# Driverless electric pallet stacker

## Who needs it
Factories and mid-sized warehouses that move pallets between conveyors, floor stores and docks, shift after shift. Nobody rides or steers it. Site technicians repair it with hand tools, and pallets and posts will hit it.

## What it is
A driverless, 24 V fork-over pallet stacker: its forks come down over its own support legs.

## Load and pallet
- 1,400 kg at a 600 mm load centre
- 1,200 x 800 mm open-bottom pallets (EN 13698-1), entered at the 800 mm end. The openings are 100 mm high and 227 mm wide, on each side of a 145 mm block

## Performance
- Forks raised to at least 1,450 mm
- Laden lifting at 80 mm/s or more
- Travel at 1.0 m/s or more, in either direction
- Turning radius of 1,850 mm at most
- Short ramps and crests of 4%, laden, also on a worn drive tyre

## Size and mass
- At most 2,300 mm long, 1,000 mm wide and 2,450 mm high with the forks down
- At most 1,350 kg with its battery, for goods lifts

## Energy
- Charges itself at a docking point
- One person can exchange the battery by hand, with a force under 150 N

## Safety and surroundings
- ISO 3691-4; charging on board to EN 62485-3
- Can be stopped by hand from the nose and from both sides
- Dry indoor floors, 5 to 40 °C

## Cost and making
- 150 a year, at a middle price: cost matters, but less than days out of service
- The maker is a small builder of industrial trucks, at home in steel plate and sheet
- Costly moulds and press tools won't pay back. The machines take single parts, not a finished frame

The designer's answer:

## What the load does to the truck

The payload weighs 1,400 x 9.81 = 13.7 kN. I allow 1,200 kg for the truck, so 2,600 kg rolls. Steering axis and load rollers stand 1,426 mm apart, and the load's centre lies 1,276 mm behind the steering axis. The rollers therefore carry 1,400 x 1,276 / 1,426 = 1,250 kg, plus about a third of the truck: 1,650 kg.

| Choice | Taken | Rejected, and why |
|---|---|---|
| Load rollers | Two in tandem per leg, 413 kg each | One per leg: 825 kg on a roller rated at 600 |
| Mast | One stage, ram and chains 2:1 | Direct ram: 1,364 mm of stroke needs a cylinder of about 1.6 m, whose rod end starts about 1 m above the carriage it lifts and rises to 3 m. Telescopic mast: saves height that the brief doesn't ask for |
| Drive suspension | Straight slide on two posts | Swing arm: with a pivot 170 mm up and 250 mm long, 2.6 kN of drive force shifts 1.8 kN of wheel load |
| Fork sides | 22 mm plate | Folded 8 mm sheet: about 300 MPa at the heel |
| Battery exit | Sideways on rollers | Upward: 250 kg needs a hoist, and the covers must come off |

## Forks that swallow the legs

Lowered, the forks' tops stand at 86 mm, 14 mm under the opening's roof. Each fork is 180 mm wide: two heel plates with an 8 mm top plate between them, which come down over a 116 mm leg. The leg is 55 mm plate and clears the outer heel plate by 6 mm. On the inner side a steel tube protects the tip sensor's lead, again 6 mm from the leg. The tip narrows to 80 mm, so it finds a pallet that stands aside.

Just past the heel's radius, each fork carries 6,865 N x 585 mm = 4.0 kN m. Two plates 22 x 71 mm take that at 109 MPa, without counting the top plate. S355 of this thickness yields at 345. The radius itself is stressed somewhat higher.

The legs run 20 mm above the floor. A 4% crest midway takes up to 12 of that and their bending about 2. Rollers and castors are changed once 3 mm of tread are gone, which leaves 3. Legs of 60 mm plate would run at 15 mm, and ground on worn rollers. Each leg bears 825 x 9.81 = 8.1 kN at its bogie's pin. Where it narrows to 116 mm, 880 mm from there, that makes 7.1 kN m and 122 MPa; S355 as thick as this yields at 335. The heels of lowered forks hang at 15 mm, so the computer raises empty forks by 10 mm to cross a crest.

## Twice the ram's stroke

The forks travel 1,540 mm while the ram moves 770. Payload and a 175 kg carriage pull 15.45 kN on the chains, so the ram pushes 30.9 kN. A 50 mm bore needs 157 bar, before friction. The power pack gives 180 bar, and the relief valve opens at 190. Its 6 l/min moves the ram at 51 mm/s and the forks at 102.

The 40 mm rod has no guide at its top. At full stroke it holds the pulleys' axis 835 mm above its band, and would buckle at about 93 kN if it were clamped there; the bearings' give takes some of that. If one chain carries everything, 50 mm off centre, the rod sees 1.54 kN m and 270 MPa. So a 110 mm piston keeps the two bearings 135 mm apart, and a slack chain trips a switch that shuts the lowering valve.

The carriage runs on four 85.5 mm rollers, 415 mm apart in height. Payload and carriage press each with 13.4 kN; they are rated at 45 kN static. Shimmed side rollers set the sideways play.

## Keeping the drive wheel on the floor

An upright motor over the wheel keeps the nose short. Motor and gearbox turn together in a 240 mm slewing ring.

On a 4% crest the wheel must drop 294 x 0.04 = 12 mm below the castors' line, plus 6 mm for a worn tyre. The slide gives 20. Two 44 N/mm springs, pressed by 59 mm, and the unit's own 1 kN put 6.2 kN on the wheel; at 18 mm of droop, 4.6 kN remain.

| Axis | Needed | Available |
|---|---|---|
| Traction, level | 2% of 25.5 kN = 510 N | 135 N m / 0.115 m = 1,170 N |
| Traction, 4% ramp | 1,530 N | 2,600 N peak; 1,840 N of grip at 4.6 kN and a friction of 0.4 |
| Steering at rest | 0.7 x 6.2 kN x 18 mm = 78 N m | 1.27 x 40 x 88/18 x 0.85 = 211 N m |
| Lift | 30.9 kN, or 33.6 with friction and speeding up | 35.3 kN at 180 bar |

The near post guides the carrier in two bushes. The far post carries its spring too, but as a guide it only stops the carrier from swinging round: it has 0.4 mm of play and is bolted last, where its bush puts it. Errors in the welded sleeves then can't bind the slide.

## A battery that one person can move

A 280 Ah lead-acid battery stands across the truck between bulkhead and back plate, on six rollers. At 3% rolling resistance it takes 250 x 9.81 x 0.03 = 74 N to pull it onto a trolley. A catch leans past centre over a safety switch, so the truck can't drive with the battery loose. A lid and a slit rubber flap part the gas from the electrics. At 28 A of gassing current, 12 cells need 0.05 x 12 x 28 = 17 m³/h of air; the fan gives 60 in free air.

## Materials and processes for 150 a year

| Pieces | Material | Process, and what it asks |
|---|---|---|
| Plates of chassis, carriage and forks | S355 | Laser or flame cut, welded. Threads that no drill reaches later are cut in the loose plate |
| Mast posts | S355 channel | Sawn; roller tracks stay unpainted |
| Deck and carrier | S355 plate | Seats milled in one set-up before welding |
| Barrel, ram | S355 honed tube; chromed shaft | Only the ends are machined |
| Roller axles, ring gear, crosshead | 42CrMo4 | Turned, then ground, hobbed or milled |
| Hood, head shell | ABS | Vacuum formed: draft, round edges, routed openings |
| Doors, side sheets | S355, 2 mm | Laser cut, powder coated |
| Desk panel, hatch | Aluminium 5052 | Laser cut |

Motors, gearbox, slewing ring, power pack, wheels, bearings, scanners and controls are bought.

## Eyes, leads and hose

The navigation scanner sits on the mast's head, where it looks over goods that travel low. A safety scanner and a contact edge guard the nose. Stop buttons sit on the desk and on both sides.

Current for the motors passes a 300 A fuse and two contactors in series. Leads to the turning motor come down over the steering axis with a loop of slack. The carriage's lead runs over a pulley beside one chain, and a spring keeps it taut. The hose to the cylinder bends at 95 mm.

## Building and mending it

The frame is welded and painted first. Then come load rollers and castors, the drive from above, the cylinder from the forks' side, carriage, crosshead and mast cap. Most of the electrics arrive on two ready-fitted plates. Battery, backrest and covers close the job. In service, the far door gives access to plug and battery, and the hood comes off once the hatch and four side screws are out and the leads to hatch and desk are unplugged. A load roller's axle comes out with a punch once its bogie is down.

## Check against the brief

| Target | Verdict |
|---|---|
| 1,400 kg at 600 mm | To be tested: the parts calculated above carry it, but welds and stability at full height aren't proven; the welds' fatigue strength must be calculated before release |
| Pallet fit | Met: 180 mm forks, 86 mm high, in openings of 227 x 100. The forks lie 100 to 280 mm off the middle, the openings 72.5 to 299.5 |
| 1,450 mm lift | Met: 1,626 |
| 80 mm/s lifting | To be tested: 102 calculated, but with friction only estimated, 5% of the ram's force is to spare. If that falls short, the truck needs a power pack of higher pressure |
| 1.0 m/s travel | Nose first met, 1.2. Forks first **missed**: 0.3, as no scanner looks that way. Safety scanners that see past a loaded pallet must be added; their place has to be worked out, and they raise the price |
| 1,850 mm turning radius | Met: 1,643, out to the nose scanner |
| Size, at most 2,300 x 1,000 x 2,450 mm | Met: 2,043 x 874 over the stop buttons x 2,198 |
| 1,350 kg | About 1,200 estimated; to be weighed |
| 4% ramps and crests | Met by calculation: drive and springs suffice, and the legs clear a crest by 3 mm on worn rollers; ground clearance to be tested |
| Battery exchange under 150 N | Met by calculation: 74 N |
| Self-charging | Contacts for 100 A fitted; docking to be tested |
| Stops at nose and both sides | Met: three buttons |
| Knocks from pallets and posts | Not shown: what skirt, mast and backrest withstand has to be worked out |
| ISO 3691-4, EN 62485-3, 5 to 40 °C | To be tested; air flow calculated |
| Middle price | Not costed; own pieces, bought parts and assembly must still be priced |

The model has the full lift, and lacks the scanners for travel forks first.

Weak spots, of which I accept only the last:
- The legs' track is narrow, 388 mm, because they must fit the pallet. A raised load could tip the truck sideways, so the safety controller stops it above 0.3 m/s with the forks up. Its stability with 1,400 kg at full height must also be worked out and tilt-tested before release; if it falls short, the lift may be cut to the brief's 1,450 mm, and the truck isn't released until it stands safely there.
- The chains have no equaliser; their fixed anchors are adjusted by hand.

design.py (build123d, millimetres) builds the pieces and their assembly, and ends with product, the parts list, where each made piece names the folder of its shop programs. Its other words: bodies: what moves as one, the first standing still; joins: how the copies of a body hold; joints: a tree, each at 0 in the pose drawn; stops: copies that meet at the end of a range; couples: gears, screws, belts and cables; rolls: how it runs on the floor; springs: their two ends; cables: drawn only; order: each copy with the way it comes from, and how far; show: about six seconds of the product at work; along: threaded on before the wire is fixed; carries: the load of its use; yearly: how many are made in a year; spec: the ratings, loads, sizes and flows of such a product; drives: what moves each axis; tools: tool points with their payload; unit: two parts of one bought reducer or screw. Part 1 of 6:

FILE: design.py
"""Driverless fork-over pallet stacker, 1,400 kg at 600 mm, 24 V. The nose points to -x, the forks to +x; x = 0 is the hood's rear edge."""
import math
from collections import namedtuple
from functools import cache

from build123d import *


def sin(degrees):
    return math.sin(math.radians(degrees))


def cos(degrees):
    return math.cos(math.radians(degrees))


def tan(degrees):
    return math.tan(math.radians(degrees))


def circle_of(diameter, count, start=0):
    """Points evenly spaced on a bolt circle."""
    return [(diameter / 2 * cos(start + 360 * k / count), diameter / 2 * sin(start + 360 * k / count)) for k in range(count)]


def corners(du, dv, u=0, v=0):
    """The corners of a rectangular hole pattern; two holes if one pitch is 0."""
    return sorted({(u + a * du / 2, v + b * dv / 2) for a in (-1, 1) for b in (-1, 1)})


def shifted(points, by):
    return [(u + by[0], v + by[1]) for u, v in points]


UP, DOWN, NOSE, REAR, NEAR, FAR = (0, 0, 1), (0, 0, -1), (-1, 0, 0), (1, 0, 0), (0, -1, 0), (0, 1, 0)
SIDES = (-1, 1)  # near, far
PITCH = {3: 0.5, 4: 0.7, 5: 0.8, 6: 1, 8: 1.25, 10: 1.5, 12: 1.75, 14: 2, 16: 2, 20: 2.5}
CLEAR = {3: 3.4, 4: 4.5, 5: 5.5, 6: 6.6, 8: 9, 10: 11, 12: 13.5, 14: 15.5, 16: 17.5, 20: 22}

# ---- Hood: one vacuum forming, drawn off toward the nose
HOOD_HALF, HOOD_NOSE, HOOD_LOW, HOOD_TOP, HOOD_WALL = 415, -525, 248, 1290, 3
NOSE_R, CORNER_R, SHOULDER_R, RIDGE_R = 1300, 95, 35, 80
DRAFT, SLOPE, RIDGE_X = 3, 35, -165
RIDGE_Z = HOOD_TOP + RIDGE_X * tan(DRAFT)
DESK_DOWN, RECESS_W, RECESS_L, RECESS_DEEP = 185, 430, 270, 14
GROOVE_Z, GROOVE_R, GROOVE_DEEP, GROOVE_ARC, GROOVE_END_R = 350, 22, 7, 12.5, 45
RECESS_R, LIP_R, FLOOR_R = 18, 12, 10
DOOR_X, DOOR_TOP, DOOR_R = -305, 1055, 55  # the opening in each side
JOGGLE_LOW, JOGGLE_Z, JOGGLE_DEEP, JOGGLE_DRAFT = 990, 1075, 9.5, 1.2  # the stepped lip over it runs out toward the nose, so that it draws
SLIT_Y, SLIT_W, SLIT_H = 320, 4, 35  # relief slits in the nose's lower edge
HOOD_SCREW_X, HOOD_SCREW_Z, TAB_T, TAB_H, TAB_PAD = -289, (400, 930), 12, 20, 50  # bonded tabs, screwed through the side panels
ROOF = Plane((0, 0, HOOD_TOP), x_dir=(cos(DRAFT), 0, sin(DRAFT)), z_dir=(-sin(DRAFT), 0, cos(DRAFT)))
DESK = Plane((RIDGE_X - DESK_DOWN * cos(SLOPE), 0, RIDGE_Z - DESK_DOWN * sin(SLOPE)), x_dir=NEAR, z_dir=(-sin(SLOPE), 0, cos(SLOPE)))
DESK_FLOOR = DESK.offset(-RECESS_DEEP)
PANEL_W, PANEL_L, PANEL_T = 380, 250, 2
PANEL_SCREWS = corners(360, 226)
PANEL_WINDOW = (DESK_FLOOR.origin.X - 2, 170, 336)  # middle, length and width as seen from above
DISPLAY_AT, DISPLAY_W, DISPLAY_L = (-45, 0), 250, 200
DESK_STOP, DESK_KEY, DESK_BUTTONS = (135, -22), (135, 45), ((148, -74), (110, -74))
HATCH_X, HATCH_L, HATCH_W, HATCH_T = -72, 132, 600, 3
WINDOW_R, HATCH_WINDOW, HATCH_SCREWS = 8, (80, 524), corners(92, 566, HATCH_X)
HATCH_LAMP, HATCH_AERIAL = (-62, -75), (-55, -235)

# ---- Chassis: welded plate
HALF, PLATE = 396, 12
BACK_X, BACK_LOW, BACK_TOP = 4, 30, 1288
BULKHEAD_X, BULKHEAD_TOP = -222, 1190
DECK_Z, DECK_T = 155, 15
DECK_TOP = DECK_Z + DECK_T
SHELF_T, ROOF_T, KNEE_Y, KNEE_LOW, KNEE_ARCH = 8, 8, 338, 1130, 1236
LID_Z, LID_T, HARNESS_Z = 945, 6, 1095  # the lid shuts the battery's gas off from the controls
SKIRT_NOSE, SKIRT_HALF, SKIRT_LOW, SKIRT_TOP, SKIRT_T = -520, 398, 35, 245, 6
SKIRT_R, SKIRT_ARC, SKIRT_FLAT, SKIRT_CORNER = 1100, 14.5, 10, 90
SKIRT_MIDDLE = SKIRT_HALF - SKIRT_R * sin(SKIRT_ARC) - SKIRT_FLAT * cos(SKIRT_ARC) - SKIRT_CORNER * (1 - sin(SKIRT_ARC))  # half the flat at the nose
SKIRT_SIDE_X = SKIRT_NOSE + SKIRT_R * (1 - cos(SKIRT_ARC)) + SKIRT_FLAT * sin(SKIRT_ARC) + SKIRT_CORNER * cos(SKIRT_ARC)
RAIL_T, RAIL_H, BUMPER_T, BUMPER_H, RAIL_SCREW_Z = 4, 40, 18, 32, 51
RAIL_SCREW_X = (-350, -30)
HOSE_Z, HOSE_Y, HOSE_R = 200, -170, 95
LOW_LEAD_Z, MAST_LEAD_Y, MAST_LEAD_Z, SWITCH_LEAD_Y, DECK_LEAD, CHARGE_LEAD_Y = 980, 150, 1254, 300, (-256, -342), 340
LEAD_HOLE, LOW_LEAD_Y, CLIP_TAB = 40, 135, 27
BACK_LEADS = [*corners(2 * MAST_LEAD_Y, 0, 0, MAST_LEAD_Z), *corners(2 * LOW_LEAD_Y, 0, 0, LOW_LEAD_Z), (SWITCH_LEAD_Y, LOW_LEAD_Z)]
BACK_CLIPS, CASE_CLIPS = [(-LOW_LEAD_Y, 1040), (LOW_LEAD_Y, 700), (SWITCH_LEAD_Y, 650)], corners(292, 250, 0, 33)

# ---- Side panels and doors
DOOR_T, DOOR_GAP = 2, 2
DOOR_LOW, DOOR_HIGH = 374, 940  # the near door, for watering the cells; the far one is of full height, for plug and battery
HINGE_W, HINGE_H, HINGE_T, HINGE_Z, DOOR_SWING = 46, 54, 5, (461, 759, 861), 150
HINGE_X, HINGE_SCREW_U, HINGE_SCREW_PITCH = BULKHEAD_X + PLATE / 2, 17, 34
LATCH_AT, LATCH_D, LATCH_FLATS, LATCH_L, CAM_L, CAM_W, CAM_T, CAM_RAMP = (-25, 650), 19, 16, 20, 35, 16, 2, (3, 1)  # a flush quarter-turn latch
LUG_Y, LUG_STEP_X, SIDE_SCREW_X, BAND_SCREW_Z = HALF - TAB_T, -268, -250, (365, 1030)
VENT_X, VENT_L, VENT_W, VENT_PITCH, VENT_ROWS = -125, 84, 8, 19, ((742, 7), (385, 4))
DOOR_STOP, DOOR_BUTTON = (-50, 987), (-105, 990)
SIGN = (-303, 12, 168, 358)
RATING_PLATE = (-274, -143, 960, 1042)

# ---- Legs and load rollers
FORK_Y, CONDUIT_D, CONDUIT_WALL = 190, 8, 1  # a steel tube under each fork carries the tip sensor's lead
LEG_Y = FORK_Y + CONDUIT_D / 2  # the leg passes 6 mm from that tube, and 6 mm from the outer heel plate
LEG_W, LEG_T, LEG_Z, LEG_EAR, LEG_EAR_X = 116, 55, 20, 91, 150  # of the 20 mm below, a 4 % crest and bending take 14, and worn rollers 3
LEG_TOP, LEG_MID = LEG_Z + LEG_T, LEG_Z + LEG_T / 2
BOGIE_X, BOGIE_SLOT, BOGIE_ROOM = 1060, 91, 94
ROLLER_D, ROLLER_W, ROLLER_PITCH, AXLE_D, AXLE_PIN_D = 74, 70, 100, 20, 4
LINK_T, LINK_HALF, LINK_H, LINK_LOW, SHIM_T, ROLLER_FLOAT = 8, 92, 22, 30.5, 1, 0.2
B6204 = (20, 47, 14)
BOGIE_SWING = math.degrees(math.atan2(LINK_H, LINK_HALF) - math.acos(BOGIE_ROOM / math.hypot(LINK_HALF, LINK_H)))
CASTOR_X, CASTOR_Y, CASTOR_D, CASTOR_TRAIL, CASTOR_HOLES = -110, 280, 125, 38, corners(105, 80)

# ---- Drive and steering
DRIVE_X, WHEEL_D, WHEEL_W, WHEEL_STUDS = -366, 230, 75, circle_of(80, 5, 90)
BEVEL_RATIO, HELICAL_RATIO, LAYSHAFT_Y = 7, 4, 66
CASE_HALF, CASE_Y = 68, (46, 120)
GEAR_Z, GEAR_W, MODULE, RING_TEETH, PINION_TEETH, BACKLASH = 278, 25, 3, 88, 18, 0.15
PINION_Y, PINION_W, PINION_BORE, KEY_W, KEY_TO, KEY_R = MODULE * (RING_TEETH + PINION_TEETH) / 2, 26, 20, 6, 12.8, 0.5
SLEW_Z, SLEW_D, SLEW_OD, SLEW_W = GEAR_Z + GEAR_W + 2, 115, 240, 28
SLEW_TOP, SLEW_SEAT = SLEW_Z + SLEW_W, SLEW_OD + 0.2
STACK_SCREWS, SLEW_SCREWS, MOTOR_SCREWS = circle_of(139, 6), circle_of(217, 12, 15), circle_of(190, 4, 45)
CARRIER_T, CARRIER_RECESS, CARRIER_R, CARRIER_END, CARRIER_HOLE = 20, 3, 138, 315, 186
CARRIER_Z = SLEW_TOP - CARRIER_RECESS
CARRIER_TOP = CARRIER_Z + CARRIER_T
STEER_NOSE, STEER_SCREWS, ENCODER_NOSE, ENCODER_SCREWS = 70, corners(82, 82), 36, corners(52, 52)
ADAPTER_H, ADAPTER_STEP, ADAPTER_SINK, ADAPTER_SINK_D = 32, 20, 9, 15
MOTOR_Z, MOTOR_D, MOTOR_L = SLEW_TOP + ADAPTER_H, 170, 220
BRAKE_H, BRAKE_SCREWS, SPEED_SCREWS = 48, circle_of(112, 3, 90), corners(72, 0)
# The carrier slides straight up and down on two posts, so no force at the tyre changes the wheel's load. The near post stands in a pilot and
# guides it in two bushes. The far one only keeps it from swinging round: it runs with play in one bush, and is bolted down last, where that
# bush puts it. So neither the pitch nor a lean of welded sleeves and deck can make them bind.
# The droop keeps a tyre that has lost 6 mm of tread on the floor over a 4.5 % crest.
SPRING_AT, SPRING_POST_D, DROOP, BUMP, CAP_D, CAP_T = corners(0, 520), 40, 20, 20, 90, 12
SPRING_OD, SPRING_WIRE, SPRING_COILS, SPRING_FITTED, SPRING_FREE = 86, 11, 8, 155, 214  # 44 N/mm each: with the unit's weight, 6.2 kN on the wheel and 4.4 kN at full droop
SLEEVE_FOOT, SLEEVE_OD, SLEEVE_BORE, BUSH_OD, BUSH_L = 65, 60, 42, 44, 40
GUIDE_PLAY, FLOAT_PLAY, FLOAT_SEAT_D, FLOAT_WASHER_T, POST_SEAT_DEEP = 0.05, 0.4, 46, 6, 3
SLEEVE_Z, POST_TOP = DECK_TOP + DROOP, CARRIER_TOP + SPRING_FITTED
SLEEVE_L, SLEEVE_STEP = POST_TOP - BUMP - SLEEVE_Z, CARRIER_Z - SLEEVE_Z  # the carrier sits on the step
STEER_RANGE, STEER_STOP, WELL_R = 90, 100, (128, 152)
INDEX_SWITCH = (0, 209)  # a corner of the gearbox passes it, 2 mm away, at 60 degrees of lock: the safety controller checks the angle encoder by it

# ---- Mast and lift
MAST_X, POST_DEEP, POST_W, POST_WALL, MAST_HALF, MAST_TOP = BACK_X + PLATE, 110, 50, 12, 275, 2130
MAST_MID = MAST_X + POST_DEEP / 2
# Each switch lies where only one mast roller passes it, 2 mm away: slow-down on the near post, forks down on the far one.
POST_SWITCH_X, POST_SWITCH_Z, POST_CLIP_Z = 100, {-1: 1950, 1: 125}, 1625
SWITCH_IN, SWITCH_OUT, SWITCH_GAP = 15, 30, 2
SHIELD_LOW, SHIELD_TOP, SHIELD_T, SHIELD_SCREWS = 1296, 1412, 4, corners(524, 80, 0, 1354)  # a clear guard between desk and chains
CAP_PLATE, CAP_LOW, CAP_FRONT = 10, 2085, -80
CAP_SCREWS = corners(50, 0, MAST_MID, 2108)
LIFT, LIFTED = 1540, 704  # whole fork travel, and how far the forks are raised
STROKE = LIFT / 2
RAM_X, RAM_D, BORE, BARREL_WALL = 91, 40, 50, 5
BARREL_OD = BORE + 2 * BARREL_WALL
BARREL_Z, BARREL_L, SPIGOT, PISTON_H, GLAND_SPIGOT = 225, 920, 10, 110, 30  # the long piston keeps the rod's two bearings 135 mm apart at full stroke
BARREL_TOP, RAM_Z = BARREL_Z + BARREL_L, BARREL_Z + SPIGOT + PISTON_H
FLANGE_D, FLANGE_T, GLAND_FLANGE, GLAND_H, GLAND_SCREWS = 100, 20, 15, 45, circle_of(82, 6, 30)
PISTON_D, SEAL_Z, GUIDE_RING_Z, GUIDE_RING_W, PILOT_L, O_RING_ROOM = BORE - 1, 8, 20, 15, 12, (18, 1.5)
BAND_Z, BAND_D, BAND_W, WIPER_Z, WIPER_D, WIPER_W, WIPER_MOUTH, WIPER_STEP = 18, 45, 9.7, 35, 48, 5, 45, 0.5  # housings to ISO 10766 and ISO 6195 A
SEAM_ROOT, SEAM_ANGLE, LEAD_IN_L, LEAD_IN_ANGLE = BORE + 2, 30, 5, 20  # the weld's V groove, and the seal's lead-in to ISO 5597
# The pulleys lie close beside the rod, which enters the crosshead at its full size. One chain alone, at the rated load, puts 1.54 kN m on it:
# 270 MPa in the rod, 76 in the socket, 15 on the guide ring and 30 on the guide band.
RAM_L, RAM_PIN_D, RAM_SOCKET, CROSSHEAD_FLATS, CROSSHEAD_D = 912, 25, 52, 64, 80
PULLEY_Z = RAM_Z + RAM_L - RAM_SOCKET + CROSSHEAD_FLATS / 2 + LIFTED / 2
CHAIN_Y, CHAIN_R, CHAIN_D = 50, 55, 14
LEAD_Y = CHAIN_Y + 18
LEAD_CLIP_Z = 1130  # a P-clip on the back plate holds the carriage's lead in the plane of its groove, below the lowered pulley
P_CLIP_HX = 11.5  # from the bundle's axis to the screw
KEEPER_T, KEEPER_POST_L, KEEPER_DROP, KEEPER_SCREWS = 3, 35, 20, corners(0, 51)  # a hood, 4 mm from the pulleys' rims on three sides, keeps chains and lead in their grooves
KEEPER_SLANT, KEEPER_SLANT_L = 45, 44  # its nose side slants and ends within the rims, so the crosshead clears the screen case when the laden mast bends
KEEPER_R = CROSSHEAD_FLATS / 2 + KEEPER_POST_L
B3207 = (35, 72, 27)
STEADY_Z, STEADY_T, STEADY_HALF, STEADY_EAR, STEADY_SCREW_Y, THICK = 1030, 15, 58, 12, 48, 20
PORT_D, PORT_PITCH = 16.662, 1.337  # G3/8, ISO 228
WIRE_AT, WIRE_X, WIRE_LUG_Z, WIRE_LUG_W = (130, 150), 50, 340, 24  # the lug passes 5 mm from the cable clips

# ---- Carriage; heights are for the lowered forks. The forks fit a 1,200 x 800 open-bottom pallet (EN 13698-1)
FORK_L, FORK_W, FORK_H, FORK_TOP, FORK_T = 1150, 180, 60, 86, 8
FACE_X, BAR_T, BAR_H, BAR_HALF, UPPER_BAR_Z, LOWER_BAR_Z, LOWER_BAR_H = 310, 20, 80, 330, 386, 135, 60
BAR_X, FORK_TIP = FACE_X - BAR_T, FACE_X + FORK_L
SHANK_W, SHANK_TOP, SHANK_FOOT_W, SHANK_KNEE_Z = 80, 541, 100, 230
# At the rated load the heel bears 93 MPa, and 126 in its inner radius.
HEEL_T, HEEL_R, HEEL_LOW, HEEL_RUN_OUT = 22, 35, 15, (450, 650)
TIP_L, TIP_W, TIP_R, TIP_T, FORK_ROOT = 200, 80, 30, 25, 215  # the tip tapers over its full width, and finds a pallet that stands 60 mm aside
SHANK_X, TIP_X, TIP_LOW = BAR_X - SHANK_FOOT_W, FORK_TIP - TIP_L, FORK_TOP - FORK_T - TIP_T
# Stub ends stay 6 mm from the posts' webs and cheeks 5 mm from their toes; welding and plate scatter take 4.3 of that at worst.
CHEEK_Y, CHEEK_TOP = 200, MAST_TOP - LIFT
MAST_ROLLER, MAST_ROLLER_Z, STUB_SHOULDER = (35, 85.5, 25), (125, 540), 8  # the rollers are sold in steps of 0.25, to suit the channel
# The side rollers' lugs are bolted on from between the cheeks; 0 to 8 mm of shims under them set the play in the mast
SIDE_ROLLER_D, SIDE_ROLLER_W, SIDE_ROLLER_Z, SIDE_STUD_D, SIDE_PLAY = 30, 14, (205, 460), 12, 0.4
SIDE_ROLLER_Y = MAST_HALF - POST_WALL - SIDE_ROLLER_D / 2 - SIDE_PLAY
ROLLER_LUG_T, ROLLER_LUG_W, ROLLER_LUG_FOOT, ROLLER_LUG_PITCH, LUG_SHIM_T = 15, 30, 15, 56, 4
ROLLER_LUG_X = MAST_MID - (SIDE_ROLLER_W + ROLLER_LUG_T) / 2
ANCHOR_BAR_Z, ANCHOR_BAR_T, ANCHOR_UP, ANCHOR_DOWN, ANCHOR_H = 190, 25, 55, 58, 92  # the fixed anchors even out the two chains, and take up 40 mm of stretch
# The carriage's anchors slide. A taut chain draws its seat up against the bar, before a switch; if it goes slack or breaks, a spring pushes the seat away
SLACK_TRAVEL, SLACK_SEAT_D, SLACK_SEAT_T, SLACK_SLEEVE_D, SLACK_LUG_W, SLACK_LUG_T = 12, 34, 10, 21, 30, 8
SLACK_OD, SLACK_WIRE, SLACK_COILS, SLACK_FITTED, SLACK_FREE = 28, 2.5, 3, 22, 42  # 137 N, where the empty carriage pulls 840 on each chain
SLACK_SEAT_H, SLACK_SWITCH_X, SLACK_SWITCH_DOWN = SLACK_SEAT_T + SLACK_FITTED, RAM_X + CHAIN_R + SLACK_SEAT_D / 2 + SWITCH_GAP + SWITCH_IN, SLACK_FITTED + SLACK_SEAT_T / 2
TENSIONER_ARM, TENSIONER_L, TENSIONER_H = 14, 80, 128  # it clamps the carriage's lead and keeps it taut over its pulley
TENSIONER_AT = (RAM_X + CHAIN_R, -LEAD_Y - TENSIONER_ARM)
SIDE_BAR_T, REST_DEEP, REST_T, REST_HALF, REST_LOW, REST_TOP = 15, 35, 10, 420, 285, 936
REST_KINK_Z, REST_KINK, REST_KINK_R, REST_R, REST_BOLT_Z = 472, 32, 40, 85, (308, 450)
REST_RAIL_Z, SLAT_T, SLAT_DEEP, SLAT_PITCH = 612, 8, 30, 140
EYE_H, EYE_SCREWS, TIP_EYE_X = 20, corners(0, 20), FORK_TIP - HEEL_T - 10
CONDUIT_X, CONDUIT_L, CONDUIT_Y = FORK_ROOT + 8, 1000, FORK_Y - FORK_W / 2 + HEEL_T + CONDUIT_D / 2  # it lies in the corner of top plate and inner heel plate
TIP_CLIP_X, BAR_CLIP, SMALL_CLIP_TAB, SMALL_CLIP_T = 1335, (178, 95), 10, 2  # a clip holds the lead at each end of the tube

# ---- Screen and head
CASE_X, CASE_W, CASE_H, CASE_Z, CASE_T = -80, 550, 385, 1612, 2
CASE_DEEP, CASE_BACK_T, CASE_SCREW_Y = MAST_X - CASE_X, 8, 195
BEZEL_W, BEZEL_H, BEZEL_T, GLASS_W, GLASS_H, PC_W, PC_H = 516, 316, 6, 420, 250, 440, 270
BEZEL_SCREWS = corners(494, 224)
FLASHER_X, FLASHER_Z, CASE_GLAND = -30, 1686, (-40, -245)
HEAD_X, HEAD_REAR, HEAD_HALF, HEAD_Z, HEAD_INSIDE, HEAD_WALL = -255, -55, 225, 2045, 80, 2.5
HEAD_CORNER, HEAD_EDGE, HEAD_DRAFT, FLOOR_T, RIM_GAP, GASKET_FITTED = 55, 12, 3, 5, 0.5, 1.2
HEAD_TOP = HEAD_Z + HEAD_INSIDE + HEAD_WALL
TIE_X = HEAD_REAR + 2 * FLOOR_T
HEAD_BOX, CARRIAGE_BOX, BOX_SCREWS, BOX_H = (-115, 95), (190, 0), corners(0, 60), 20
HEAD_SWITCH, SWITCH_SCREWS = (-100, -70), corners(0, 88)
HEAD_SCREWS, HEAD_LEAD_HOLE = corners(300, 40, 0, 2088), (90, 2095)
NAV_X, NAV_HOLE, NAV_SCREWS, GUARD_POSTS, GUARD_POST_L, GUARD_D, GUARD_T = -183, 80, circle_of(116, 3), circle_of(108, 4, 45), 58, 130, 12
GUARD_POST_D, GUARD_POST_WALL = 10, 1.5
CAMERA_Z, RADIO_X, RADIO_Z = 2095, -102, 2094
BEACON_AT, SPOT_AT, PILOT_AT = (-178, -76), (-190, 140), (-185, 72)
GUARD_SCANNER_Z, GUARD_SCANNER_TOP, BRACKET_T, BRACKET_W, BRACKET_OUT = 95, 200, 4, 66, 63
BRACKET_SCREWS, SCANNER_SCREWS, SCANNER_LEAD_Z = corners(44, 0, 0, 180), corners(0, 40, -33, 0), 110

# ---- Supply and controls. A module: place on its plate, length, width, height, pitches of its screws
BATTERY_L, BATTERY_W, BATTERY_H, BATTERY_EAR = 736, 204, 615, 50
BATTERY_X, BATTERY_PLAY = (BULKHEAD_X + PLATE + BACK_X) / 2, 0.5
BED_D, BED_L, BED_PITCH, BED_AXLE_D, BED_FLATS, BED_SCREWS = 40, 136, 130, 14, 8, corners(164, 0)  # the battery rolls out to the far side, onto a changing trolley
BED_Y, BED_Z = [(k - 2.5) * BED_PITCH for k in range(6)], SKIRT_TOP + BED_FLATS / 2
BATTERY_Z = BED_Z + BED_D / 2
END_STOP_Y, END_STOP_T, END_STOP_H, PRONG_X, PRONG_W = BATTERY_L / 2 + BATTERY_PLAY, 8, 60, 55, 30
BAY_GUIDE_T, BAY_GUIDE_H, BAY_GUIDE_Z = 4, 30, BATTERY_Z + 10  # a strip on each wall leaves the battery 1 mm a side
# The catch is thrown past centre, and its flat nose leans on the back plate, over a switch: the truck doesn't drive without it.
CATCH_L, CATCH_W, CATCH_LEAN, CATCH_TIP_R, CATCH_SHIM_T, CATCH_SWITCH_GAP = 114, 20, 45, 2, 1.8, 0.5
CATCH_X, CATCH_UP = BACK_X - CATCH_L * cos(CATCH_LEAN), CATCH_W / 2 + 1
CATCH_SWITCH = (END_STOP_Y + END_STOP_T / 2, SKIRT_TOP + CATCH_UP + CATCH_L * sin(CATCH_LEAN))
PLUG_AT, PLUG_L, PLUG_W, PLUG_H, PLUG_POLES, PLUG_SCREWS = (-140, 200), 150, 76, 46, (-20, 20), corners(96, 0)
POLE_Y = BATTERY_L / 2 - 17
# The battery's leads rise through a rubber flap over a notch in the lid, and leave with the battery through its two slits. The door presses the flap's edge.
LID_NOTCH_W, LID_NOTCH_Y, LID_EDGE = 80, 300, HALF - 3
FLAP_T, FLAP_Y, FLAP_LIP, FLAP_SQUEEZE, FLAP_SLIT, FLAP_HOLE, FLAP_HOLE_Y = 3, 280, 0.5, 0.4, 0.4, (24, 16), POLE_Y - 20
STRIP_W, STRIP_T, STRIP_SCREWS = 22, 3, corners(0, 64)
STRIPS = corners(LID_NOTCH_W + STRIP_W, 0, PLUG_AT[0], 345)
# A twin clamp holds both battery leads over the bulkhead; edging covers the rest of that edge.
HARNESS_HALF, HARNESS_R, TWIN_Y, TWIN_PITCH, TWIN_L, TWIN_W, TWIN_H, EDGING_T, EDGING_GRIP = 310, 25, 115, 30, 56, 20, 28, 2, 0.3
EDGING_L = [HARNESS_HALF - HARNESS_R - TWIN_L / 2 - 2 - s * TWIN_Y for s in SIDES]
PACK_AT, PACK_SCREWS, PACK_FLANGE_SCREWS = (265, 840), corners(160, 0, 0, 14), corners(110, 110)
# The first fan draws from the top of the battery's bay and blows out between the posts. The second takes air from outside the far post and
# blows it into the controls' bay, so that any leak between the two bays runs toward the battery.
FAN_AT, FAN_HOLE, FAN_H, FAN_SCREWS = ((0, 900), (350, 1150)), 76, 25, corners(71.5, 71.5)
HORN_AT, HORN_ARM = (-270, 615), 60
CHARGE_X, CHARGE_Z, CHARGE_SCREWS, CHARGE_T, CHARGE_SINK, CHARGE_PADS = -110, 205, corners(130, 0), 14, 8, corners(0, 36)
Module = namedtuple("Module", "u v length width height du dv")
POWER_PLATE, POWER_T = (-350, 150, 630, 1080), 8
POWER_SCREWS = corners(470, 420, -100, 855)
MAIN_ROW, SMALL_ROW, CHARGE_ROW = 770, 820, 690
POWER_MODULES = {"Traction controller": [Module(10, 960, 180, 140, 62, 164, 124)], "Steering drive": [Module(-240, 990, 150, 90, 48, 136, 0)],
                 "Converter": [Module(-240, 888, 150, 90, 36, 136, 0)], "Fan timer": [Module(-308, MAIN_ROW, 76, 30, 30, 64, 0)],
                 "Main contactor": [Module(u, MAIN_ROW, 90, 60, 64, 76, 0) for u in (-130, -32)], "Contactor": [Module(u, v, 84, 56, 64, 70, 0) for u, v in ((106, 850), (-290, CHARGE_ROW))],
                 "Pump fuse": [Module(70, MAIN_ROW, 100, 30, 64, 86, 0)], "Charge fuse": [Module(-166, CHARGE_ROW, 100, 30, 64, 86, 0)],
                 "Control fuse": [Module(-228, MAIN_ROW, 76, 24, 22, 64, 0)], "Key relay": [Module(-270, SMALL_ROW, 76, 30, 30, 64, 0)],
                 "Precharge relay": [Module(-165, SMALL_ROW, 76, 30, 30, 64, 0)], "Steering fuse": [Module(-78, SMALL_ROW, 76, 24, 22, 64, 0)]}
MAIN_FUSE = Module(PLUG_AT[0] + PLUG_POLES[1], 52, 130, 36, 15, 116, 0)  # on the battery's lid, straight behind the plug
LOGIC_PLATE, LOGIC_T = (-330, 330, 1005, 1225), 6
LOGIC_SCREWS = corners(620, 180, 0, 1115)
LOGIC_MODULES = {"Computer": [Module(-170, 1140, 230, 130, 56, 214, 100)]}
DIN_AT, DIN_L, DIN_SCREWS = (150, 1150), 300, corners(282, 0)  # top-hat rail 35 x 7.5, EN 60715
DIN_MODULES = {"Safety controller": (-75, 112), "I/O module": (18, 72), "Network switch": (75, 40), "Handset receiver": (114, 36)}
BOARD_AT, BOARD_L, BOARD_W, BOARD_T, BOARD_HOLES, BOARD_LIFT = (120, 1050), 100, 64, 1.6, corners(90, 54), 10
BOARD_TERMINALS = [(-6, 25), (-27, -24), (-9, -24), (9, -24), (27, -24)]  # supply and inputs; horn, flashers, beacon, spot lamp

# ---- Features
Bore = namedtuple("Bore", "at along d depth tap tap_depth pitch sink ream", defaults=(0, 0, 0, 0, 0))


def tapped(at, along, size, length, pitch=None):
    """A thread of that length, in a hole that is drilled three pitches deeper."""
    pitch = pitch or PITCH[size]
    return Bore(at, along, round(size - pitch + 1e-6, 1), length + 3 * pitch, size, length, pitch)


def tapped_through(points, thickness, size, pitch=None):
    return [tapped((u, v, thickness), DOWN, size, thickness + 2 * (pitch or PITCH[size]), pitch) for u, v in points]


def reamed(at, along, d, depth):
    return Bore(at, along, d - 0.3, depth, ream=d)


def countersunk(at, along, size, depth):
    return Bore(at, along, CLEAR[size], depth, sink=2.24 * size)


def half_section(points):
    """The face through (diameter, z) points that is revolved about Z."""
    with BuildSketch(Plane.XZ) as face:
        with BuildLine():
            Polyline(*[(d / 2, z) for d, z in points], close=True)
        make_face()
    return face.sketch


def turned(outside, inside=()):
    """Revolves a profile; both lists of (diameter, z) run upward."""
    revolve(half_section([*outside, *(inside[::-1] or [(0, outside[-1][1]), (0, outside[0][1])])]), Axis.Z)


def drill(holes):
    for hole in holes:
        tip = hole.d / 2 / tan(59)
        wide, length = hole.tap or hole.ream or hole.d, hole.tap_depth or hole.depth
        mouth = [(hole.sink, -1), (hole.sink, 0), (wide, (hole.sink - wide) / 2)] if hole.sink else [(wide, -1)]
        foot = [(hole.d, length), (hole.d, hole.depth)] if hole.tap else []
        cutter = Solid.revolve(half_section([(0, -1), *mouth, (wide, length), *foot, (0, hole.depth + tip)]).face(), 360, Axis.Z)
        add(Plane(hole.at, z_dir=hole.along) * cutter, mode=Mode.SUBTRACT)


def block(x0, x1, y0, y1, z0, z1, mode=Mode.ADD):
    with Locations(((x0 + x1) / 2, (y0 + y1) / 2, (z0 + z1) / 2)):
        Box(abs(x1 - x0), abs(y1 - y0), abs(z1 - z0), mode=mode)


def rounds(d, z0, z1, points=((0, 0),), mode=Mode.ADD):
    with Locations(*[(u, v, (z0 + z1) / 2) for u, v in points]):
        Cylinder(d / 2, abs(z1 - z0), mode=mode)


def round_along(d, start, way, length, mode=Mode.ADD):
    add(Solid.make_cylinder(d / 2, length, Plane(start, z_dir=way)), mode=mode)


def hexagon(flats, z0, z1):
    with BuildSketch(Plane.XY.offset(z0)) as face:
        RegularPolygon(flats / 2, 6, major_radius=False)
    extrude(face.sketch, z1 - z0)


def holes(d, points):
    with Locations(*points):
        Circle(d / 2, mode=Mode.SUBTRACT)


def span(u0, u1, v0, v1, radius=0, mode=Mode.ADD):
    with Locations(((u0 + u1) / 2, (v0 + v1) / 2)):
        RectangleRounded(u1 - u0, v1 - v0, radius, mode=mode) if radius else Rectangle(u1 - u0, v1 - v0, mode=mode)


def outline(*points, mode=Mode.ADD):
    area = sum(a[0] * b[1] - b[0] * a[1] for a, b in zip(points, points[1:] + points[:1]))
    Polygon(*(points if area > 0 else points[::-1]), align=None, mode=mode)


def both_halves(*points):
    """The points of one half, followed by their mirror images."""
    return [*points, *[(-u, v) for u, v in points[::-1]]]


def round_corners(sketch, radius, *points):
    fillet([sketch.vertices().sort_by_distance((*p, 0))[0] for p in points], radius)


def bent_section(plane, points, thickness, radius):
    """The section of a bent sheet whose outer face runs anticlockwise through the points."""
    ways = [(Vector(b) - Vector(a)).normalized() for a, b in zip(points, points[1:])]
    left = [Vector(-w.Y, w.X) * thickness for w in ways]
    inner = [tuple(Vector(p) + shift)[:2] for p, shift in zip(points, [left[0], *((a + b) / (1 + a.dot(b) / thickness**2) for a, b in zip(left, left[1:])), left[-1]])]
    with BuildSketch(plane) as section:
        outline(*points, *inner[::-1])
        round_corners(section, radius + thickness, *points[1:-1])
        round_corners(section, radius, *inner[1:-1])
    return section.sketch


def gear_outline(teeth, z):
    """Involute spur teeth, 20 degrees, the first one on +x."""
    pitch_r = MODULE * teeth / 2
    base, root, tip = pitch_r * cos(20), pitch_r - 1.25 * MODULE, pitch_r + MODULE
    involute = lambda r: math.sqrt(r * r / base**2 - 1) - math.acos(base / r)
    half = lambda r: math.degrees((math.pi * MODULE / 2 - BACKLASH) / 2 / pitch_r + involute(pitch_r) - involute(max(r, base)))
    radii = [root + (tip - root) * k / 8 for k in range(9)]
    point = lambda r, a: (r * cos(a), r * sin(a), z)
    edges = []
    for middle in (360 * k / teeth for k in range(teeth)):
        rising, falling = ([point(r, middle + s * half(r)) for r in radii] for s in SIDES)
        edges += [Edge.make_spline(rising), Edge.make_line(rising[-1], falling[-1]), Edge.make_spline(falling[::-1]),
                  Edge.make_line(falling[0], point(root, middle + 360 / teeth - half(root)))]
    return Face(Wire(edges))


def shaft_end(d, z, way, edge=1):
    """A chamfered end of a turned profile: way is -1 at the lower end and 1 at the upper."""
    return [(d - 2 * edge, z), (d, z - way * edge)][::-way]


def mouth(d, z, way, edge=1):
    """A chamfered mouth of a bore: way is -1 at the lower end and 1 at the upper."""
    return [(d + 2 * edge, z), (d, z - way * edge)][::-way]


def groove(d, root, z, width):
    return [(d, z), (root, z), (root, z + width), (d, z + width)]


# ======== Hood, desk and doors
def hood_form(inset, back=0, low=HOOD_LOW, foot=0):
    """The hood as a solid, inset from its outer skin. Its inside is the forming tool."""
    side = lambda x: HOOD_HALF + x * tan(DRAFT) - inset / cos(DRAFT)
    top = lambda x: HOOD_TOP + x * tan(DRAFT) - inset / cos(DRAFT)
    desk = lambda x: RIDGE_Z + (x - RIDGE_X) * tan(SLOPE) - inset / cos(SLOPE)
    ridge, front = RIDGE_X + (top(RIDGE_X) - desk(RIDGE_X)) / (tan(SLOPE) - tan(DRAFT)), HOOD_NOSE - 50
    with BuildPart() as form:
        with BuildSketch() as plan:
            outline((back, -side(back)), (back, side(back)), (front, side(front)), (front, -side(front)))
            with Locations((HOOD_NOSE + NOSE_R, 0)):
                Circle(NOSE_R - inset, mode=Mode.INTERSECT)
            fillet(plan.vertices().filter_by(lambda v: v.X < DOOR_X and abs(v.Y) > CORNER_R), CORNER_R - inset)
        extrude(amount=HOOD_TOP + 50)
        with BuildSketch(Plane.XZ) as flank:
            outline((back, low - foot), (back, top(back)), (ridge, top(ridge)), (front, desk(front)), (front, low))
            round_corners(flank, RIDGE_R - inset, (ridge, top(ridge)))
        extrude(amount=HOOD_HALF + 50, both=True, mode=Mode.INTERSECT)
        high = [e for e in form.edges() if min(v.Z for v in e.vertices()) > DOOR_TOP - 100 and e.center().X < back - 1]
        fillet([e for e in high if abs(e.center().Y) > CORNER_R or e.center().X < HOOD_NOSE + 50], SHOULDER_R - inset)
        # desk recess: walls at 45 degrees, and a flatter one at the foot so that it draws
        steep, flat, run = inset * tan(22.5), inset * tan(15), RECESS_DEEP + 2
        with BuildSketch(DESK_FLOOR.offset(-inset)):
            span(-RECESS_W / 2 - steep, RECESS_W / 2 + steep, -RECESS_L / 2 - flat, RECESS_L / 2 + steep, RECESS_R + steep)
        with BuildSketch(DESK_FLOOR.offset(run - inset)):
            span(-RECESS_W / 2 - steep - run, RECESS_W / 2 + steep + run, -RECESS_L / 2 - flat - run / tan(30), RECESS_L / 2 + steep + run, RECESS_R + steep + run)
        loft(ruled=True, mode=Mode.SUBTRACT)
        level = lambda depth: [e for e in form.edges() if all(abs((p := DESK.to_local_coords(e @ t)).Z + depth) < 0.01 and abs(p.X) < RECESS_W / 2 + 25 and abs(p.Y) < RECESS_L / 2 + 26 for t in (0, 0.5, 1))]
        fillet(level(RECESS_DEEP + inset), FLOOR_R + inset)
        fillet(level(inset), LIP_R - inset)
        # styling groove across the nose; it runs out at both ends
        with BuildLine(mode=Mode.PRIVATE) as track:
            middle = CenterArc((HOOD_NOSE + NOSE_R, 0), NOSE_R + GROOVE_R - GROOVE_DEEP, 180 - GROOVE_ARC, 2 * GROOVE_ARC)
            JernArc(middle @ 0, -(middle % 0), GROOVE_END_R, 50)
            JernArc(middle @ 1, middle % 1, GROOVE_END_R, -50)
        path = Pos(0, 0, GROOVE_Z) * track.wire()
        with BuildSketch(Plane(path @ 0, z_dir=path % 0, x_dir=UP)):
            Circle(GROOVE_R + inset)
        sweep(path=path, mode=Mode.SUBTRACT)
        nose = form.faces().filter_by(GeomType.CYLINDER).sort_by(SortBy.AREA)[-1]
        fillet(nose.inner_wires()[0].edges(), LIP_R - inset)
        # the lip over each door opening steps in at 30 degrees
        for s in SIDES:
            with BuildSketch(Plane((0, s * (HOOD_HALF - JOGGLE_DEEP - inset), 0), x_dir=UP, z_dir=(cos(JOGGLE_DRAFT), s * sin(JOGGLE_DRAFT), 0))) as lip:
                floor = [(JOGGLE_LOW - flat, 0), (JOGGLE_Z + flat, 0)]
                outline(*floor, (JOGGLE_Z + flat + 20 / tan(30), -20 * s), (JOGGLE_LOW - flat - 20 / tan(30), -20 * s))
                round_corners(lip, FLOOR_R + inset, *floor)
            extrude(amount=-2 * DOOR_X, both=True, mode=Mode.SUBTRACT)
    return form.part


def through(plane, points, size, depth):
    return [Bore(tuple(plane.from_local_coords(p)), tuple(-plane.z_dir), CLEAR[size], depth) for p in points]


HOOD_HOLES = [*through(ROOF, HATCH_SCREWS, 8, 6), *through(DESK_FLOOR, PANEL_SCREWS, 4, 6)]  # those under the hatch are wide, for the forming's scatter


@cache
def make_hood():
    with BuildPart() as hood:
        add(hood_form(0))
        add(hood_form(HOOD_WALL, 10, HOOD_LOW - 10), mode=Mode.SUBTRACT)
        for s in SIDES:  # each door opening is cut square to the opposite wall
            with BuildSketch(Plane((DOOR_X, s * (HOOD_HALF - HOOD_WALL / 2 + DOOR_X * tan(DRAFT)), 0), x_dir=(cos(DRAFT), -s * sin(DRAFT), 0), z_dir=(-s * sin(DRAFT), -cos(DRAFT), 0))):
                span(0, 2 * DOOR_R - DOOR_X, 0, DOOR_TOP, DOOR_R)
            extrude(amount=50, both=True, mode=Mode.SUBTRACT)
        with BuildSketch(Plane.XY.offset(DOOR_TOP)):  # windows under the hatch and the desk panel
            for x, length, width in ((HATCH_X, *HATCH_WINDOW), PANEL_WINDOW):
                span(x - length / 2, x + length / 2, -width / 2, width / 2, WINDOW_R)
        extrude(amount=HOOD_TOP - DOOR_TOP + 10, mode=Mode.SUBTRACT)
        with BuildSketch(Plane.YZ.offset(HOOD_NOSE)):
            with Locations(*corners(2 * SLIT_Y, 0, 0, HOOD_LOW)):
                SlotOverall(2 * SLIT_H, SLIT_W, rotation=90)
        extrude(amount=CORNER_R, mode=Mode.SUBTRACT)
        drill(HOOD_HOLES)
    return hood.part


TAB_HOLES = [Bore((HOOD_SCREW_X, HALF, TAB_H / 2), NEAR, 8, TAB_T + 1)]  # 1 mm of play each way round the M6 screw


@cache
def make_hood_tab():
    wall = lambda x: (x, HOOD_HALF + x * tan(DRAFT) - HOOD_WALL / cos(DRAFT))
    front, step, rear = DOOR_X - TAB_PAD, (HALF - wall(0)[1]) / tan(DRAFT), LUG_STEP_X - 4
    with BuildPart() as tab:
        with BuildSketch() as flat:
            outline((front, LUG_Y), (rear, LUG_Y), (rear, HALF), (step, HALF), wall(front))
            round_corners(flat, 3, (rear, HALF), (rear, LUG_Y))
        extrude(amount=TAB_H)
        drill(TAB_HOLES)
    return tab.part


@cache
def make_desk_panel():
    with BuildPart() as panel:
        with BuildSketch():
            RectangleRounded(PANEL_W, PANEL_L, 4)
            with Locations(DISPLAY_AT):
                RectangleRounded(DISPLAY_W - 30, DISPLAY_L - 40, 3, mode=Mode.SUBTRACT)
            holes(22.3, [DESK_STOP, DESK_KEY, *DESK_BUTTONS])  # 22 mm control units, IEC 60947-5-1
            holes(CLEAR[4], PANEL_SCREWS)
        extrude(amount=PANEL_T)
    return panel.part


@cache
def make_hatch():
    with BuildPart() as hatch:
        with BuildSketch():
            span(HATCH_X - HATCH_L / 2, HATCH_X + HATCH_L / 2, -HATCH_W / 2, HATCH_W / 2, 10)
            holes(CLEAR[6], HATCH_SCREWS)
            holes(22.3, [HATCH_LAMP])
            holes(12.3, [HATCH_AERIAL])
        extrude(amount=HATCH_T)
    return hatch.part


BAND_SCREW_X, SIDE_REAR, SIDE_LOW, SIDE_TOP = BACK_X + PLATE / 2, MAST_X + 2, SKIRT_TOP + DOOR_GAP, DOOR_TOP - DOOR_GAP


def leaf_screws(s):
    """The screws of a hinge's fixed (-1) or moving (1) leaf."""
    return corners(0, HINGE_SCREW_PITCH, s * HINGE_SCREW_U)


def side_sheet(rear):
    """The fixed sheet in a door opening, as far as rear."""
    with BuildSketch() as flat:
        span(DOOR_X + DOOR_GAP, rear, SIDE_LOW, SIDE_TOP)
        round_corners(flat, DOOR_R - DOOR_GAP, (DOOR_X, DOOR_TOP))
        holes(CLEAR[5], [*[p for z in HINGE_Z for p in shifted(leaf_screws(-1), (HINGE_X, z))], *[(SIDE_SCREW_X, z) for z in HOOD_SCREW_Z]])
        holes(CLEAR[6], [(HOOD_SCREW_X, z) for z in HOOD_SCREW_Z])
    return flat.sketch


def door_sheet(low, high):
    with BuildSketch() as flat:
        span(HINGE_X + DOOR_GAP / 2, SIDE_REAR, low, high)
        with Locations(*[(VENT_X, first + k * VENT_PITCH) for first, count in VENT_ROWS for k in range(count)]):
            SlotOverall(VENT_L, VENT_W, mode=Mode.SUBTRACT)
        holes(CLEAR[5], [p for z in HINGE_Z for p in shifted(leaf_screws(1), (HINGE_X, z))])
        with BuildSketch(mode=Mode.PRIVATE) as seat:  # two flats keep the latch from turning
            Circle(LATCH_D / 2 + 0.15)
            Rectangle(2 * LATCH_D, LATCH_FLATS + 0.3, mode=Mode.INTERSECT)
        with Locations(LATCH_AT):
            add(seat.sketch, mode=Mode.SUBTRACT)
    return flat.sketch


def button_holes():
    holes(22.3, [DOOR_STOP])
    holes(12.3, [DOOR_BUTTON])


@cache
def make_side_panel():
    with BuildPart() as panel:
        with BuildSketch():
            add(side_sheet(SIDE_REAR))
            span(HINGE_X - DOOR_GAP / 2, SIDE_REAR, DOOR_LOW - DOOR_GAP, DOOR_HIGH + DOOR_GAP, mode=Mode.SUBTRACT)
            holes(CLEAR[5], [(BAND_SCREW_X, z) for z in BAND_SCREW_Z])
            button_holes()
        extrude(amount=DOOR_T)
    return panel.part


@cache
def make_side_strip():
    with BuildPart() as strip:
        extrude(side_sheet(HINGE_X - DOOR_GAP / 2), DOOR_T)
    return strip.part


@cache
def make_door():
    with BuildPart() as door:
        extrude(door_sheet(DOOR_LOW, DOOR_HIGH), DOOR_T)
    return door.part


@cache
def make_battery_door():
    with BuildPart() as door:
        with BuildSketch():
            add(door_sheet(SIDE_LOW, SIDE_TOP))
            button_holes()
        extrude(amount=DOOR_T)
    return door.part


def plain_plate(size, thickness, radius=0):
    with BuildPart() as plate:
        with BuildSketch():
            span(*size, radius)
        extrude(amount=thickness)
    return plate.part


@cache
def make_number_plate():
    return plain_plate(SIGN, 2, 3)


@cache
def make_rating_plate():
    return plain_plate(RATING_PLATE, 1, 3)


# ======== Chassis
def body_plan(grow, rear):
    """The plan of the skirt, grown outward: a flat at the nose, a long arc, a short flat and a corner on each side."""
    with BuildSketch() as plan:
        with BuildLine():
            middle = Line((SKIRT_NOSE - grow, -SKIRT_MIDDLE), (SKIRT_NOSE - grow, SKIRT_MIDDLE))
            ends = []
            for s in SIDES:
                nose = JernArc(middle @ (s > 0), (0, s), SKIRT_R + grow, -s * SKIRT_ARC)
                flat = Line(nose @ 1, nose @ 1 + (nose % 1) * SKIRT_FLAT)
                corner = JernArc(flat @ 1, flat % 1, SKIRT_CORNER + grow, -s * (90 - SKIRT_ARC))
                ends.append(Line(corner @ 1, (rear, s * (SKIRT_HALF + grow))) @ 1)
            Line(*ends)
        make_face()
    return plan.sketch


def band(inner, outer, low, high):
    """A strip that stands round the skirt's plan."""
    with BuildSketch(Plane.XY.offset(low)) as strip:
        add(body_plan(outer, MAST_X))
        add(body_plan(inner, MAST_X + 10), mode=Mode.SUBTRACT)
    extrude(strip.sketch, high - low, dir=UP)


def rail_screws(grow):
    """Place and outward direction of the screws of the bumper rail."""
    return [((SKIRT_NOSE - grow, 0, RAIL_SCREW_Z), NOSE), *[((x, s * (SKIRT_HALF + grow), RAIL_SCREW_Z), (0, s, 0)) for s in SIDES for x in RAIL_SCREW_X]]


BUMPER_LEAD = Bore((DECK_LEAD[0], -SKIRT_HALF - RAIL_T, RAIL_SCREW_Z), FAR, 10, RAIL_T + SKIRT_T + 1)
SKIRT_HOLES = [BUMPER_LEAD._replace(at=(DECK_LEAD[0], -SKIRT_HALF, RAIL_SCREW_Z)), *[tapped(at, tuple(-Vector(out)), 5, SKIRT_T + 2) for at, out in rail_screws(0)],
               *[tapped((SKIRT_NOSE, y, z), REAR, 5, SKIRT_T + 2) for y, z in BRACKET_SCREWS], Bore((SKIRT_NOSE, 0, SCANNER_LEAD_Z), REAR, 16, SKIRT_T + 1),
               *[tapped((CHARGE_X + u, SKIRT_HALF, CHARGE_Z), NEAR, 6, SKIRT_T + 2) for u, _ in CHARGE_SCREWS], Bore((CHARGE_X, SKIRT_HALF, CHARGE_Z), NEAR, 25, SKIRT_T + 1)]
RAIL_HOLES = [BUMPER_LEAD, *[countersunk(at, tuple(-Vector(out)), 5, RAIL_T + 1) for at, out in rail_screws(RAIL_T)]]


@cache
def make_skirt():
    with BuildPart() as skirt:
        band(-SKIRT_T, 0, SKIRT_LOW, SKIRT_TOP)
        drill(SKIRT_HOLES)
    return skirt.part


@cache
def make_bumper_rail():
    with BuildPart() as rail:
        band(0, RAIL_T, SKIRT_LOW, SKIRT_LOW + RAIL_H)
        drill(RAIL_HOLES)
    return rail.part


INSIDE = SKIRT_HALF - SKIRT_T
WIRE_SCREWS = corners(84, 0, *WIRE_AT)
LATCH_SLOT_Y = SKIRT_HALF - LATCH_L  # the latches' cams catch behind this edge of two slots
BACK_HOLES = [*[tapped((-HALF, z, PLATE / 2), REAR, 5, 12) for z in BAND_SCREW_Z], *tapped_through(WIRE_SCREWS, PLATE, 5), *[Bore((y, z, PLATE), DOWN, CLEAR[6], PLATE + 1) for y, z in LOGIC_SCREWS],
              *tapped_through(shifted(BACK_CLIPS, (CLIP_TAB, 0)) + [p for fan in FAN_AT for p in shifted(FAN_SCREWS, fan)], PLATE, 4), *tapped_through([CATCH_SWITCH], PLATE, 12, 1),
              *tapped_through([(-LEAD_Y - P_CLIP_HX, LEAD_CLIP_Z)], PLATE, 5)]


@cache
def make_back_plate():
    with BuildPart() as plate:
        with BuildSketch() as flat:
            outline(*both_halves((INSIDE, BACK_LOW), (INSIDE, SKIRT_TOP), (HALF, SKIRT_TOP), (HALF, JOGGLE_Z - 5), (HOOD_HALF - HOOD_WALL, JOGGLE_Z + 11), (HOOD_HALF - HOOD_WALL, BACK_TOP)))
            round_corners(flat, SHOULDER_R, (HOOD_HALF, BACK_TOP), (-HOOD_HALF, BACK_TOP))
            holes(44, [(0, HOSE_Z)])
            holes(LEAD_HOLE, BACK_LEADS)
            holes(FAN_HOLE, FAN_AT)
            for y in (-LATCH_SLOT_Y, LATCH_SLOT_Y - PLATE):
                span(y, y + PLATE, LATCH_AT[1] - 30, LATCH_AT[1] + 30, 3, Mode.SUBTRACT)
        extrude(amount=PLATE)
        drill(BACK_HOLES)
    return plate.part


# The bulkhead and all that it carries are drawn as seen from the nose: u = -y, v = z.
BULKHEAD_HOLES = [*tapped_through(POWER_SCREWS, PLATE, 6), *tapped_through(shifted(PACK_SCREWS, PACK_AT), PLATE, 10),
                  *tapped_through([HORN_AT], PLATE, 6), *tapped_through([(-INDEX_SWITCH[0], INDEX_SWITCH[1])], PLATE, 12, 1), tapped((-TWIN_Y, HARNESS_Z, PLATE / 2), NEAR, 6, 15)]

@cache
def make_bulkhead():
    with BuildPart() as plate:
        with BuildSketch():
            outline(*both_halves((INSIDE, DECK_TOP), (INSIDE, SKIRT_TOP), (HALF, SKIRT_TOP), (HALF, BULKHEAD_TOP - 20), (HALF - 20, BULKHEAD_TOP)))
            for u in (-HOSE_Y, -CHARGE_LEAD_Y):  # ways for the hose and the charging leads
                span(u - 30, u + 30, DECK_Z, SKIRT_TOP - SHELF_T - 2, 12, Mode.SUBTRACT)
            span(-HARNESS_HALF, HARNESS_HALF, HARNESS_Z, BULKHEAD_TOP + 50, HARNESS_R, Mode.SUBTRACT)  # the way for the harness and the cooling air
        extrude(amount=PLATE)
        drill(BULKHEAD_HOLES)
    return plate.part


POST_SEATS, POST_SEAT_D = shifted(SPRING_AT, (DRIVE_X, 0)), (SPRING_POST_D, FLOAT_SEAT_D)
DECK_HOLES = tapped_through([p for s in SIDES for p in shifted(CASTOR_HOLES, (CASTOR_X, s * CASTOR_Y))], DECK_T, 8)


@cache
def make_deck():
    shoulder = math.degrees(math.acos(CASE_HALF / WELL_R[0])) - STEER_STOP  # the gearbox meets these two shoulders if the steering overruns
    with BuildPart() as deck:
        with BuildSketch():
            add(body_plan(-SKIRT_T, BACK_X))
            with BuildSketch(mode=Mode.PRIVATE) as well:
                Circle(WELL_R[1])
                outline((0, 0), *[(s * 300 * cos(shoulder), 300 * sin(shoulder)) for s in SIDES], mode=Mode.SUBTRACT)
                Circle(WELL_R[0])
                span(-200, -100, -70, 105)
            with Locations((DRIVE_X, 0)):
                add(well.sketch, mode=Mode.SUBTRACT)
            holes(CLEAR[20], POST_SEATS)
            holes(LEAD_HOLE, [DECK_LEAD])
        extrude(amount=DECK_T, dir=UP)
        for seat, d in zip(POST_SEATS, POST_SEAT_D):  # the guiding post's pilot, and a face on which the floating one shifts 3 mm each way
            rounds(d, DECK_T - POST_SEAT_DEEP, DECK_T, [seat], Mode.SUBTRACT)
        drill(DECK_HOLES)
    return deck.part


SHELF_HOLES = tapped_through([p for y in BED_Y for p in shifted(BED_SCREWS, (BATTERY_X, y))], SHELF_T, 6)


@cache
def make_battery_shelf():
    with BuildPart() as shelf:
        with BuildSketch():
            span(BULKHEAD_X + PLATE, BACK_X, -INSIDE, INSIDE)
            with Locations(*[(BATTERY_X, y + BED_PITCH / 2) for y in BED_Y[::2]]):  # each window takes two rollers
                RectangleRounded(BED_L + 6, BED_PITCH + BED_D + 6, 4, mode=Mode.SUBTRACT)
            with Locations(*corners(2 * PRONG_X, 0, BATTERY_X, -END_STOP_Y - END_STOP_T / 2)):
                Rectangle(PRONG_W + 0.6, END_STOP_T + 0.6, mode=Mode.SUBTRACT)
        extrude(amount=SHELF_T)
        drill(SHELF_HOLES)
    return shelf.part


@cache
def make_battery_stop():
    """Two prongs place it in the shelf for welding."""
    half = PRONG_X + PRONG_W / 2 + 10
    with BuildPart() as stop:
        with BuildSketch() as flat:
            span(-half, half, 0, END_STOP_H)
            fillet(flat.vertices().group_by(Axis.Y)[-1], 12)
            for s in SIDES:
                span(s * PRONG_X - PRONG_W / 2, s * PRONG_X + PRONG_W / 2, -SHELF_T, 0)
            chamfer(flat.vertices().group_by(Axis.Y)[0], 1)
        extrude(amount=END_STOP_T)
    return stop.part


@cache
def make_battery_guide():
    return plain_plate((10 - BATTERY_L / 2, BATTERY_L / 2 - 10, 0, BAY_GUIDE_H), BAY_GUIDE_T, 4)


CATCH_LUG_HOLES = [Bore((0, CATCH_UP, END_STOP_T), DOWN, 8.1, END_STOP_T + 1)]


@cache
def make_catch_lug():
    """It backs the catch, and is low enough for the battery to pass over it."""
    with BuildPart() as lug:
        with BuildSketch() as flat:
            span(-25, 35, 0, 2 * CATCH_UP)
            chamfer(flat.vertices().group_by(Axis.Y)[-1], 4)
        extrude(amount=END_STOP_T)
        drill(CATCH_LUG_HOLES)
    return lug.part


CATCH_HOLES = tapped_through([(0, 0)], END_STOP_T, 6)


@cache
def make_battery_catch():
    with BuildPart() as catch:
        with BuildSketch() as flat:
            nose = [(CATCH_L + s * CATCH_W / 2 * tan(CATCH_LEAN), s * CATCH_W / 2) for s in SIDES]
            outline((0, -CATCH_W / 2), *nose, (0, CATCH_W / 2))
            round_corners(flat, CATCH_TIP_R, *nose)
            Circle(CATCH_W / 2)
        extrude(amount=END_STOP_T)
        drill(CATCH_HOLES)
    return catch.part


FLAP_SCREWS = [p for strip in STRIPS for p in shifted(STRIP_SCREWS, strip)]
LID_HOLES = [*tapped_through(shifted(PLUG_SCREWS, PLUG_AT) + corners(0, MAIN_FUSE.du, MAIN_FUSE.u, MAIN_FUSE.v), LID_T, 5), *tapped_through(FLAP_SCREWS, LID_T, 4)]


@cache
def make_battery_lid():
    with BuildPart() as lid:
        with BuildSketch():
            span(BULKHEAD_X + PLATE, BACK_X, -HALF, LID_EDGE)
            span(PLUG_AT[0] - LID_NOTCH_W / 2, PLUG_AT[0] + LID_NOTCH_W / 2, LID_NOTCH_Y, HALF + 20, 10, Mode.SUBTRACT)
        extrude(amount=LID_T)
        drill(LID_HOLES)
    return lid.part
